We supply hand tools to machine shops and training workshops, and turners ask us for a simple tool to carry a size from the work to a rule.
We want a spring outside caliper with screw adjustment and no scale of its own.

1. Volume: 6,000 a year.
2. Range: it measures round bars and plates from zero up to 90 mm. On a 90 mm bar only the tips may touch.
3. Length: no more than 135 mm when shut, to lie in the slots of our tool trays.
4. Mass: no more than 50 g, as it is held and set in one hand.
5. Fine setting: one turn of the adjuster moves the tips by no more than 4 mm, anywhere in the range.
6. Quick setting: no more than 35 turns from shut to fully open.
7. Holding: the setting must stay when the tool is lifted off the work and laid on a rule. There must be no slack in the joint or the adjuster at any opening.
8. Tips: they meet face to face. Light finger pressure must not push either tip more than 0.5 mm sideways from the middle.
9. Surroundings: oily hands, coolant mist and fine chips, then weeks in a drawer. It must not rust there if it is wiped with oil.
10. Threads: ISO metric coarse, so that taps and gauges can be bought.
11. Maker: a small hand-tool works. It can carry one set of tooling for the legs, not a left and a right set. Assembly is by hand at the bench.

# The design

**What the brief comes down to**

The tool is two levers with a spring and a screw working against each other. The spring must still push when the tips are wide open, where it is most relaxed, and must not be overstressed when they are shut. The screw must be coarse enough for 35 turns and fine enough for 4 mm a turn. Loads in use are small. The nut needs about 10 N behind it to feel firm and to hold its place.

**Design decisions**

1. **Legs that reach round a 90 mm bar.** The tips lie 99.5 mm from the pivot.
   - 120 mm legs, with the 22 mm that the spring needs behind the pivot, make 142 mm, which is too long for the tray.
   - 80 mm legs must swing 39° each to open 100 mm and slip over a 90 mm bar. The heads behind the pivot, sloped at 35°, would meet first.
   - Straight legs would cut into the bar by 45 × (1 − cos 27°) = 5 mm, so the legs are bowed. The inside of each bow stands 21.5 mm from the centre line.

2. **A pivot without play in the plane of the legs, from one leg shape.** Legs stacked on a riveted pin lie in two planes. Their tips miss each other by a leg's thickness unless each leg is cranked, which takes a bending tool and rules out grinding the faces flat in one pass. Instead both legs lie in one plane and rock on a spool between them. Each has a 4 mm round seat that wraps 122° of the 3.9 mm waist. The same blank, turned over, makes the other leg. The heads slope away at 35°, so they stay apart at the full swing of 30.4° a side.

3. **A spring that also closes the joint.** A coil spring on the screw, between the posts, would have 3 mm of room when shut and a stroke of 18.5 mm. It would also leave nothing to press the seats onto the spool. A C-shaped bow spring behind the pivot squeezes the heads together instead. That opens the tips, and spring and screw both press the seats onto the spool.
   - The strip is 0.76 mm thick and 15 mm wide at the back, narrowing to 10.5 mm at the ends, where the bending moment is small.
   - I estimate 79 N shut and 27 N fully open, still to be tested. Shut, the back sees 79 × 19.6 / (15 × 0.76² / 6) = 1,070 MPa, which calls for hardened spring steel.
   - At the screw this gives 79 × 2.4 / 19.5 = 10 N shut and 27 × 5.6 / 14.5 = 10 N open, with an estimated peak of 14 N between.

4. **Ends that rock but stay on.** The spring's slotted ends straddle the heads and sit in round-bottomed notches. Fully open, the notch's upper flank still leans 90 − 32 − 30.4 = 28° over them.

5. **Post position and thread, chosen together.** The posts sit 20 mm from the pivot. The tips then move 5.1 times as fast as the nut when shut and 5.9 times when open.
   - M3.5 × 0.6 gives 3.1 to 3.5 mm a turn, and 18.5 / 0.6 = 31 turns.
   - M4 × 0.7 gives 4.1 mm a turn at the open end, and M3 × 0.5 needs 37 turns. Both fail.
   - The lead angle is 3.5°. Friction of only 0.1 holds up to 5.7°, so the nut stays put.

6. **A screw beside the legs.** A 3.5 mm screw cannot pass through a 2.3 mm leg, so it runs through swivelling posts, 3.5 mm below the legs. It is fixed in the anchor post and slides through the guide post. The nut pushes the guide post through a sleeve. One thread flank always bears, so there is no backlash. For a large change the user pinches the legs and spins the unloaded nut.

7. **Room for the nut.** The 12.5 mm nut stands higher than the underside of the legs, and the guide leg leans towards it as it opens. The 9.5 mm sleeve keeps them more than 4 mm apart.

8. **Guiding the tips sideways.** The spool's flanges are 10 mm across and 2.32 mm apart over 2.3 mm legs, and guide each leg over 8.9 mm. Sideways play at a tip is 0.02 × 99.5 / 8.9 = 0.22 mm. A gap of 0.05 mm would give 0.56 mm and fail. The spool floats, so the other leg's play adds as much again when that leg is held.

**Making the pieces**

- **Legs:** C45, blanked and pierced, hole reamed, seat shaved, hardened, ground on both faces and on the tip's land, polished. The 2.3 mm thickness also serves the mass limit, as 3 mm would add about 8 g.
- **Spring:** blanked from annealed strip, curled tighter than it sits, hardened, tempered, blackened. Its tightest bend, 3.1 mm inside, is four thicknesses. Acid plating is ruled out, as it can make hard spring steel brittle.
- **Spool:** C45, turned, hardened, ground in the groove, blackened.
- **Posts:** S355, turned and cross-drilled, soft enough to rivet. The guide post has 7.6 mm² beside its hole and yields at 7.6 × 355 = 2.7 kN. Orbital riveting needs an estimated 1.4 kN; a plain press would crush the post.
- **Washers:** DC01, blanked and blackened.
- **Screw:** 23MnB4 wire, thread rolled from end to end, hardened and tempered.
- **Nut, sleeve, cap:** free-cutting steel, turned. The nut is blackened, the other two nickel plated.
- **Bought:** strip, bar, wire and thread-locking compound. No finished parts.

**Assembly**

1. Turn one leg over to make the pair, put a post up through each from below, add the washer and rivet the stem, with a hard pin in the cross hole. Check that both posts swivel.
2. Degrease the screw and lock it into the anchor post with compound.
3. Lay the spool in the anchor leg's seat. Slide the guide post over the screw until the second seat meets the spool.
4. Add the sleeve, nose first, then the nut.
5. Screw on the cap until the tips just open 100 mm, and lock it. Unlocked, the nut would drag it off.
6. With the legs wide open, spread the spring with pliers and drop it into the notches.
7. Set the tips level, dress them to meet, oil, and run the nut through its travel.

**Check against the brief**

| Need | Verdict |
|---|---|
| 6,000 a year | Met: every process suits this volume |
| 0 to 90 mm, only tips touching | Met: opens to 100 mm; the inner edges clear a 90 mm bar, by 12 mm at the slope |
| 135 mm long | Met: 122 mm |
| 50 g | Met: about 46 g |
| 4 mm a turn | Met: 3.5 mm at worst |
| 35 turns | Met: 31 |
| Holds, no slack | Met in the plane of the legs by calculation, spring force to be tested; missed sideways, where the joint has the play given below: the buyer must be asked whether the 0.5 mm at the tips may govern there |
| Tips within 0.5 mm sideways | Missed under a 1 N push with the other leg held, by calculation: 2 × 0.22 mm of play, plus 0.25 mm as the leg bends, make 0.69 mm. The flange gap must come down to 0.011 mm at most; to be tested on the first samples |
| No rust | To be tested; the bright legs rely on oil. How the bare thread and joint run in fine chips, and how the knurl grips in oily hands, must be tried too |
| ISO coarse thread | Met: M3.5 × 0.6 |
| One set of leg tooling, bench assembly | Met: one blank, turned over, makes both legs, and all seven steps are bench work |

**How far the tips give sideways**

The bend under 1 N is summed over the parts of the leg, each as its length times its mean square distance from the tip, with twist counted as bending:

- Straight shank: 36 × 82² / (210,000 × 7.8) = 0.15 mm
- Slope: 28 × 54² / (210,000 × 7.4) = 0.05 mm
- Bow: 55 × 28² / (210,000 × 5.1) = 0.04 mm
- The post's hole adds 0.01 mm, which makes 0.25 mm in all.

With the play, a tip gives 0.22 + 0.25 = 0.47 mm against the spool, and 0.69 mm against the other leg. Legs of 2 mm and flanges of 7.8 mm, which guide each leg over only 6.9 mm, would give 2 × 0.29 + 0.25 × (2.3 / 2)³ = 0.96 mm against the other leg, which is worse. The flange gap must be 0.011 mm at most, not 0.02 mm as drawn, as 2 × 0.011 × 99.5 / 8.9 + 0.25 = 0.50 mm, and a push on the first samples must show that the narrow bow bends no more than reckoned here.

**Weak spots that stay open**

- Through play alone, the two tips can be pushed opposite ways, 0.45 mm apart in all. Legs thicker than 2.3 mm would bend less still, but 3 mm breaks the mass limit.
- The cap has no shoulder. Set 2 mm too far out, it leaves the spring an estimated 1.2 mm of spread when open, so the 100 mm must be gauged.
- A spring curled 5° short would keep about 13 N fully open instead of 27 N, which leaves only 5 N at the nut. A closer tolerance on the curl has to be worked out.
- The tool is not a clamp. Full finger force on the nut with the tips shut, 0.25 N·m, pulls the posts with about 250 / 0.73 = 340 N (friction 0.15). The pull acts 4.65 mm below the middle of the legs, and the thin post washers are likely to bend. Thicker ones, with longer stems, must be sized for this pull before release.

design.py (build123d, millimetres) builds the pieces and their assembly, and ends with product, the parts list, where each made piece names the folder of its shop programs. Its other words: bodies: what moves as one, the first standing still; joins: how the copies of a body hold; joints: a tree, each at 0 in the pose drawn; holds_by: the pair that keeps a setting, or hand, or load; flexible: thin and springy; stops: copies that meet at the end of a range; loops: pins that close a linkage; springs: their two ends; order: each copy with the way it comes from, and how far; show: about six seconds of the product at work; stands: false if it is held, hung or bolted down; set: formed after fitting; yearly: how many are made in a year; spec: the ratings, loads, sizes and flows of such a product.

FILE: design.py
"""Spring-joint outside caliper, 100 mm."""
from math import asin, cos, degrees, radians, sin, sqrt, tan

from build123d import *


SIZE = 100
LEG_T = 2.3
SHANK_IN, SHANK_OUT = 0.6, 8.3
BOW_OUT_R = 28
BOW_OUT_CENTRE = (-1.3, BOW_OUT_R - SIZE)
BOW_IN_R, BOW_IN_CENTRE = 23, (-1.5, -74.5)
SLANT_OUT, SLANT_IN = 32, 35
KNEE_OUT_R, KNEE_IN_R = 30, 25
TIP_ANGLE, TIP_R = 55, 0.5
TIP_STOCK = 0.1  # ground off the tip's rounding, which leaves a square measuring land
HEAD_TOP, HEAD_SLOPE, CORNER_R = 9, 35, 0.6
SEAT_D, HEAD_CLEAR = 4, 0.2  # the seat wraps 122 degrees of the spool
NOTCH_Y = 2.5
NOTCH_UP, NOTCH_DOWN, NOTCH_R = 32, -40, 0.5  # fully open, the upper flank still hooks the spring by 28 degrees
POST_X, POST_Y = 4.5, -19.5
POST_HOLE_D = 4

# Fulcrum spool; the lower flange is like the upper
FLANGE_D, FLANGE_T, DOME_H = 10, 0.9, 0.6
WAIST_D, WAIST_L = SEAT_D - 0.1, LEG_T + 0.02  # the spring takes up the play on the waist; the flanges line up the tips

# Its turned-in, slotted ends rock in the notches and squeeze the heads together:
# it is spread 6.4 mm with the tips shut (79 N, 1060 MPa) and 2 mm fully open (27 N), and presses on the nut with 10 to 14 N.
SPRING_T, SPRING_R = 0.76, 10.8
BACK_W, SIDE_W, END_W, END_R = 15, 13.4, 10.5, 1
GAP_ANGLE = 55  # from the middle of the gap to the end of the bow
FLAT_L = 0.8  # straight between bow and hook, for the forming slides
HOOK_R, HOOK_ANGLE, PRONG_L = 3.1, 35, 1
LIP_L, SLOT_W = 0.5, LEG_T + 0.3  # the lip lies between the hook and the slot's floor
SPRING_FREE = 30  # degrees that the bow is curled further than it sits

# Posts and washers
POST_D, POST_L, POST_END_R = 6, 8, 2
JOURNAL_D, JOURNAL_L, STEM_D = POST_HOLE_D - 0.1, LEG_T + 0.1, 3
RIVET_D, RIVET_TOP_D, RIVET_H = 3.4, 3.8, 1.1  # flared orbitally with 1.4 kN, half of what the guide post bears beside its hole
WASHER_D, WASHER_T = 6.5, 0.76
WASHER_HOLE_D = STEM_D + 0.1
EDGE = 0.3

# Adjuster: ISO metric thread M3.5 x 0.6
THREAD_D, PITCH, TAP_DRILL_D = 3.5, 0.6, 2.9
CLEAR_D = 3.7  # bore of the sleeve and the guide post
SOCKET_D, LEAD_IN_D = 5.2, 4  # countersinks: the sleeve's seat in the guide post, the screw's way into the anchor post
SCREW_DROP = 3.5  # axis below the legs
SCREW_L = 51.7
SLEEVE_D, SLEEVE_L, NOSE_D, NOSE_L = 6, 9.5, 4.8, 3
NUT_D, NUT_L, NUT_CHAMFER = 12.5, 5.2, 0.8
KNURL_TEETH, KNURL_ANGLE, KNURL_DEPTH = 32, 30, 0.25
CAP_D, CAP_L, CAP_CHAMFER = 5.8, 6.8, 0.5
CAP_GRIP, CAP_THREAD_L, CAP_HOLE_L = 4, 4.9, 5.8

POSE = 0.9


def polar(r, angle):
    return Vector(r * cos(radians(angle)), r * sin(radians(angle)))


def swung(point, angle):
    """A point of the +x leg when that leg is opened by angle."""
    return Vector(point).rotate(Axis.Z, angle)


def along(point, angle, x):
    """Where the line through point, at angle to the x axis, reaches x."""
    return Vector(x, point.Y + (x - point.X) * tan(radians(angle)))


def round_corner(sketch, point, radius):
    fillet(sketch.vertices().sort_by_distance(Vector(point))[0], radius)


def spring_line():
    """The middle of the strip, from the back of the bow to the floor of the +x slot."""
    with BuildLine() as line:
        bow = CenterArc((0, 0), SPRING_R + SPRING_T / 2, 90, GAP_ANGLE - 180)
        flat = PolarLine(bow @ 1, FLAT_L, direction=bow % 1)
        hook = JernArc(flat @ 1, flat % 1, HOOK_R + SPRING_T / 2, -HOOK_ANGLE)
        PolarLine(hook @ 1, LIP_L, direction=hook % 1)
    return line.wire()


# Both edges of the slot's floor lie on the notch's round root, and rock about its centre
FLOOR = Plane(spring_line() @ 1, x_dir=(0, 0, 1), z_dir=-polar(1, GAP_ANGLE - HOOK_ANGLE))
ROCKER = FLOOR.origin - FLOOR.z_dir * sqrt(NOTCH_R ** 2 - (SPRING_T / 2) ** 2)
SPRING_Y = NOTCH_Y - ROCKER.Y
NOTCH = swung((ROCKER.X, NOTCH_Y), -POSE) - polar(NOTCH_R / sin(radians(NOTCH_UP - NOTCH_DOWN) / 2), (NOTCH_UP + NOTCH_DOWN) / 2)


def make_leg(seat_d=SEAT_D, ground=True):
    bow_out = Vector(BOW_OUT_CENTRE) + polar(BOW_OUT_R, SLANT_OUT)
    bow_in = Vector(BOW_IN_CENTRE) + polar(BOW_IN_R, SLANT_IN)
    knee_out, knee_in = along(bow_out, 90 + SLANT_OUT, SHANK_OUT), along(bow_in, 90 + SLANT_IN, SHANK_IN)
    shoulder, horn = along(NOTCH, NOTCH_DOWN, SHANK_OUT), along(NOTCH, NOTCH_UP, SHANK_OUT)
    throat = along(polar(HEAD_CLEAR, -HEAD_SLOPE), 90 - HEAD_SLOPE, SHANK_IN)
    top_in, top_out = (SHANK_IN + (HEAD_TOP - throat.Y) * tan(radians(HEAD_SLOPE)), HEAD_TOP), (SHANK_OUT, HEAD_TOP)
    nose_x = TIP_R - TIP_STOCK - BOW_OUT_CENTRE[0]
    tip = Vector(BOW_OUT_CENTRE) + (nose_x, -sqrt((BOW_OUT_R - TIP_R) ** 2 - nose_x ** 2)) + polar(TIP_R, 90 + TIP_ANGLE)
    with BuildPart() as leg:
        with BuildSketch() as outline:
            with BuildLine():
                Polyline(bow_in, knee_in, throat, top_in, top_out, horn, NOTCH, shoulder, knee_out, bow_out)
                outer = CenterArc(BOW_OUT_CENTRE, BOW_OUT_R, SLANT_OUT, -SLANT_OUT - 100)
                inner = CenterArc(BOW_IN_CENTRE, BOW_IN_R, SLANT_IN, -SLANT_IN - 100)
                Line(outer @ 1, inner @ 1)
            make_face()
            with Locations(Location(tip, TIP_ANGLE)):
                Rectangle(12, 8, align=(Align.CENTER, Align.MIN), mode=Mode.SUBTRACT)
            Circle(seat_d / 2, mode=Mode.SUBTRACT)
            for point, radius in ((knee_out, KNEE_OUT_R), (knee_in, KNEE_IN_R), (NOTCH, NOTCH_R), (tip, TIP_R),
                                  *((p, CORNER_R) for p in (top_in, top_out, horn, shoulder))):
                round_corner(outline, point, radius)
        extrude(amount=LEG_T / 2, both=True)
        if ground:
            split(bisect_by=Plane.YZ)
        with Locations((POST_X, POST_Y)):
            Hole(POST_HOLE_D / 2)
    return leg.part


def make_spool():
    rim, top = WAIST_L / 2 + FLANGE_T, WAIST_L / 2 + FLANGE_T + DOME_H
    with BuildPart() as spool:
        with BuildSketch(Plane.XZ):
            with BuildLine():
                Polyline((0, top), (0, 0), (WAIST_D / 2, 0), (WAIST_D / 2, WAIST_L / 2), (FLANGE_D / 2, WAIST_L / 2), (FLANGE_D / 2, rim))
                TangentArc((0, top), (FLANGE_D / 2, rim), tangent=(1, 0))
            make_face()
            mirror(about=Plane.XZ)
        revolve(axis=Axis.Z)
    return spool.part


def make_spring():
    line, outside = spring_line(), SPRING_R + SPRING_T
    end_y = FLOOR.offset(PRONG_L).origin.Y - SPRING_T / 2
    with BuildPart() as spring:
        with BuildSketch(FLOOR):
            Rectangle(BACK_W, SPRING_T)
        sweep(path=line)
        with BuildSketch(FLOOR):
            Rectangle(BACK_W, SPRING_T)
            Rectangle(SLOT_W, SPRING_T, mode=Mode.SUBTRACT)
        extrude(amount=PRONG_L)
        with BuildSketch(Plane.YZ):
            with BuildLine():
                ThreePointArc((end_y, END_W / 2), (0, SIDE_W / 2), (outside, BACK_W / 2))
                Polyline((outside, BACK_W / 2), (outside, 0), (end_y, 0), (end_y, END_W / 2))
            make_face()
            mirror(about=Plane.XZ)
        extrude(amount=2 * outside, both=True, mode=Mode.INTERSECT)
        corners = spring.faces().filter_by(FLOOR).sort_by(Axis.Y)[:2].edges().sort_by(Axis.Z)
        fillet([corners[0], corners[-1]], END_R)
        mirror(about=Plane.YZ)
    return spring.part


def make_post(cross_hole_d, countersink_d, riveted=True):
    """z = 0 is the face under the leg. Before riveting the stem holds the metal of the head."""
    tail = RIVET_H * (RIVET_D ** 2 + RIVET_D * RIVET_TOP_D + RIVET_TOP_D ** 2) / (3 * STEM_D ** 2)
    with BuildPart() as post:
        Cylinder(POST_D / 2, POST_L, align=(Align.CENTER, Align.CENTER, Align.MAX))
        fillet(post.edges().sort_by(Axis.Z)[0], POST_END_R)
        for d, length in ((JOURNAL_D, JOURNAL_L), (STEM_D, WASHER_T if riveted else WASHER_T + tail)):
            with BuildSketch(post.faces().sort_by(Axis.Z)[-1]):
                Circle(d / 2)
            extrude(amount=length)
        if riveted:
            with Locations((0, 0, JOURNAL_L + WASHER_T + RIVET_H / 2)):
                Cone(RIVET_D / 2, RIVET_TOP_D / 2, RIVET_H)
        fillet(post.edges().sort_by(Axis.Z)[-1], EDGE / 2 if riveted else EDGE)
        with Locations(Location((-POST_D / 2, 0, -SCREW_DROP), (0, -90, 0))):
            CounterSinkHole(cross_hole_d / 2, countersink_d / 2, counter_sink_angle=90)
    return post.part


def make_anchor_post():
    return make_post(THREAD_D, LEAD_IN_D)


def make_guide_post():
    return make_post(CLEAR_D, SOCKET_D)


def make_washer():
    with BuildPart() as washer:
        with BuildSketch():
            Circle(WASHER_D / 2)
        extrude(amount=WASHER_T)
        fillet(washer.edges().sort_by(Axis.Z)[-1], EDGE)
        Hole(WASHER_HOLE_D / 2)
    return washer.part


def make_screw():
    with BuildPart() as screw:
        with BuildSketch():
            Circle(THREAD_D / 2)
        extrude(amount=SCREW_L)
        chamfer(screw.edges().filter_by(GeomType.CIRCLE), EDGE)
    return screw.part


def make_sleeve():
    with BuildPart() as sleeve:
        with BuildSketch(Plane.XZ):
            Polygon((CLEAR_D / 2, 0), (NOSE_D / 2 - EDGE, 0), (NOSE_D / 2, EDGE), (SLEEVE_D / 2, NOSE_L),
                    (SLEEVE_D / 2, SLEEVE_L), (CLEAR_D / 2, SLEEVE_L), align=None)
        revolve(axis=Axis.Z)
    return sleeve.part


def make_nut():
    with BuildPart() as nut:
        with BuildSketch():
            Circle(NUT_D / 2)
        extrude(amount=NUT_L)
        chamfer(nut.edges().filter_by(GeomType.CIRCLE), NUT_CHAMFER)
        for hand in (1, -1):  # diamond knurl
            with PolarLocations(NUT_D / 2 - KNURL_DEPTH, KNURL_TEETH):
                with Locations(Pos(0, 0, NUT_L / 2) * Rot(hand * KNURL_ANGLE, 0, -45)):
                    Box(2 * KNURL_DEPTH, 2 * KNURL_DEPTH, 1.5 * NUT_L, align=(Align.MIN, Align.MIN, Align.CENTER), mode=Mode.SUBTRACT)
        Hole(THREAD_D / 2)
    return nut.part


def make_cap():
    with BuildPart() as cap:
        with BuildSketch():
            Circle(CAP_D / 2)
        extrude(amount=CAP_L)
        chamfer(cap.edges().filter_by(GeomType.CIRCLE), CAP_CHAMFER)
        with BuildSketch(Plane.XZ):
            Polygon((0, 0), (THREAD_D / 2, 0), (THREAD_D / 2, CAP_THREAD_L), (TAP_DRILL_D / 2, CAP_THREAD_L),
                    (TAP_DRILL_D / 2, CAP_HOLE_L), (0, CAP_HOLE_L), align=None)
        revolve(axis=Axis.Z, mode=Mode.SUBTRACT)
    return cap.part


# Places: the legs lie level, and the screw runs under them
SCREW_Z = NUT_D / 2
UNDER_Z = SCREW_Z + SCREW_DROP
LEG_Z = UNDER_Z + LEG_T / 2
POST = swung((POST_X, POST_Y), POSE)
SCREW_X = POST.X + POST_D / 2
SLEEVE_X = -POST.X - POST_D / 2 + (SOCKET_D - NOSE_D) / 2 + EDGE  # the nose's chamfer lies in the countersink
NUT_X = SLEEVE_X - SLEEVE_L
CAP_X = SCREW_X - SCREW_L + CAP_GRIP


def on_screw(x):
    return Location((x, POST.Y, SCREW_Z), (0, -90, 0))


if __name__ == "__main__":
    leg, washer = make_leg(), make_washer()
    assembly = Compound(children=[
        Location((0, 0, LEG_Z), (0, 0, POSE)) * leg,  # Leg-1
        Location((0, 0, LEG_Z), (0, 180, POSE)) * leg,  # Leg-2
        Location((0, 0, LEG_Z)) * make_spool(),  # Fulcrum spool-1
        Location((0, SPRING_Y, LEG_Z)) * make_spring(),  # Bow spring-1
        Location((POST.X, POST.Y, UNDER_Z)) * make_anchor_post(),  # Anchor post-1
        Location((-POST.X, POST.Y, UNDER_Z)) * make_guide_post(),  # Guide post-1
        *[Location((x, POST.Y, UNDER_Z + JOURNAL_L)) * washer for x in (POST.X, -POST.X)],  # Post washer
        on_screw(SCREW_X) * make_screw(),  # Adjusting screw-1
        on_screw(SLEEVE_X) * make_sleeve(),  # Thrust sleeve-1
        on_screw(NUT_X) * make_nut(),  # Adjusting nut-1
        on_screw(CAP_X) * make_cap(),  # End cap-1
    ])

# Travel of the nut from where it stands, in mm and in degrees of turn
TO_SHUT, TO_CAP = 2 * (POST.X - POST_X), NUT_X - NUT_L - CAP_X
NUT_SHUT, NUT_OPEN = 360 * TO_SHUT / PITCH, -360 * TO_CAP / PITCH
POST_ARM = Vector(POST_X, POST_Y).length
SWING = degrees(asin((POST.X + TO_CAP / 2) / POST_ARM) - asin(POST.X / POST_ARM))
X, Z, BLACK = [1, 0, 0], [0, 0, 1], "blackened steel"


def thread(male, start, end):
    return [{"male": male, "d": THREAD_D, "pitch": PITCH, "from": start, "to": end}]


product = {
    "name": "Spring outside caliper, 100 mm",
    "yearly": 6000,
    "pieces": {
        "Leg": {"folder": "leg", "material": "steel C45", "finish": "polished steel"},
        "Fulcrum spool": {"folder": "spool", "material": "steel C45", "finish": BLACK},
        "Bow spring": {"folder": "spring", "material": "spring steel", "finish": BLACK, "flexible": True},
        "Anchor post": {"folder": "anchor_post", "material": "structural steel S355", "finish": BLACK, "set": True,
                        "threads": thread(False, [-POST_D / 2, 0, -SCREW_DROP], [POST_D / 2, 0, -SCREW_DROP])},
        "Guide post": {"folder": "guide_post", "material": "structural steel S355", "finish": BLACK, "set": True},
        "Post washer": {"folder": "washer", "material": "steel DC01", "finish": BLACK},
        "Adjusting screw": {"folder": "screw", "material": "bolt steel 23MnB4", "finish": BLACK,
                            "threads": thread(True, [0, 0, 0], [0, 0, SCREW_L])},
        "Thrust sleeve": {"folder": "sleeve", "material": "free-cutting steel 11SMnPb30", "finish": "nickel"},
        "Adjusting nut": {"folder": "nut", "material": "free-cutting steel 11SMnPb30", "finish": BLACK,
                          "threads": thread(False, [0, 0, 0], [0, 0, NUT_L])},
        "End cap": {"folder": "cap", "material": "free-cutting steel 11SMnPb30", "finish": "nickel",
                    "threads": thread(False, [0, 0, 0], [0, 0, CAP_THREAD_L])},
    },
    "bodies": {
        "anchor leg": ["Leg-1", "Fulcrum spool-1", "Bow spring-1"],  # spool and spring float between both legs
        "guide leg": ["Leg-2"],
        "screw": ["Anchor post-1", "Post washer-1", "Adjusting screw-1", "End cap-1"],
        "guide": ["Guide post-1", "Post washer-2", "Thrust sleeve-1"],  # the sleeve is loose, and the spring holds the post against it
        "nut": ["Adjusting nut-1"],
    },
    "joins": [["Anchor post-1", "Post washer-1", "stake"], ["Guide post-1", "Post washer-2", "stake"],
              # Both are degreased and screwed together with thread-locking compound, the cap where the tips open 100 mm
              ["Adjusting screw-1", "Anchor post-1", "glue"], ["End cap-1", "Adjusting screw-1", "glue"]],
    "joints": [
        {"name": "adjust", "type": "screw", "on": "screw", "moves": "nut", "at": [NUT_X, POST.Y, SCREW_Z], "axis": X,
         "pitch": PITCH, "range": [NUT_OPEN, NUT_SHUT], "holds_by": ["Adjusting nut-1", "Thrust sleeve-1"]},
        {"name": "fulcrum", "type": "hinge", "on": "anchor leg", "moves": "guide leg", "at": [0, 0, LEG_Z], "axis": [0, 0, -1],
         "range": [-2 * POSE, 2 * SWING]},
        {"name": "swivel", "type": "hinge", "on": "anchor leg", "moves": "screw", "at": [POST.X, POST.Y, LEG_Z], "axis": Z,
         "range": [-SWING, POSE]},
        # Sleeve and guide post slide on the screw and follow the nut by the spring's force; pinching the legs lifts them off it
        {"name": "thrust", "type": "hinge", "on": "nut", "moves": "guide", "at": [NUT_X, POST.Y, SCREW_Z], "axis": X},
    ],
    "loops": [{"between": ["guide", "guide leg"], "at": [-POST.X, POST.Y, LEG_Z], "axis": Z}],
    "stops": [{"joint": "adjust", "at": NUT_OPEN, "between": ["Adjusting nut-1", "End cap-1"]},
              {"joint": "adjust", "at": NUT_SHUT, "between": ["Leg-1", "Leg-2"]}],
    # The spring's ends are not fast to the legs: they rock in the notches and turn less than the legs do
    "springs": [{"copy": "Bow spring-1", "from": ["anchor leg", [ROCKER.X, NOTCH_Y, LEG_Z]],
                 "to": ["guide leg", [-ROCKER.X, NOTCH_Y, LEG_Z]]}],
    "order": [
        {"put": ["Leg-1"]},
        {"put": ["Anchor post-1"], "from": [0, 0, -1], "travel": 10},
        {"put": ["Post washer-1"], "from": Z, "travel": 10},
        {"put": ["Adjusting screw-1"], "from": [-1, 0, 0], "travel": 10},
        {"put": ["Fulcrum spool-1"], "from": [-1, 0, 0], "travel": 10},
        {"group": "guide leg", "steps": [
            {"put": ["Leg-2"]},
            {"put": ["Guide post-1"], "from": [0, 0, -1], "travel": 10},
            {"put": ["Post washer-2"], "from": Z, "travel": 10}]},
        {"put": ["@guide leg"], "from": [-1, 0, 0], "travel": 50},
        {"put": ["Thrust sleeve-1"], "from": [-1, 0, 0], "travel": 45},
        {"put": ["Adjusting nut-1"], "from": [-1, 0, 0], "travel": 35},
        {"put": ["End cap-1"], "from": [-1, 0, 0], "travel": 10},
        # The spring goes on with the legs wide open, spread 4 mm by pliers; then the tips are set level and dressed to meet
        {"put": ["Bow spring-1"], "from": [0, 1, 0], "travel": 15},
    ],
    "show": [{"move": {"adjust": 0.6 * NUT_OPEN}, "seconds": 2.5}, {"move": {"adjust": 0.3 * NUT_OPEN}, "seconds": 1.5},
             {"move": {"adjust": NUT_SHUT}, "seconds": 1.5}, {"move": {"adjust": 0}, "seconds": 0.5}],
    "spec": {"size": [125, None, None], "grams": 46, "work": [{"drive": "adjust", "by": "finger", "out": "fulcrum", "travel": 60}],
             "loads": [{"joint": "adjust", "newton_metres": 0.25}]},  # finger and thumb at full force on the nut
    "stands": False,  # it is held in the hand
}
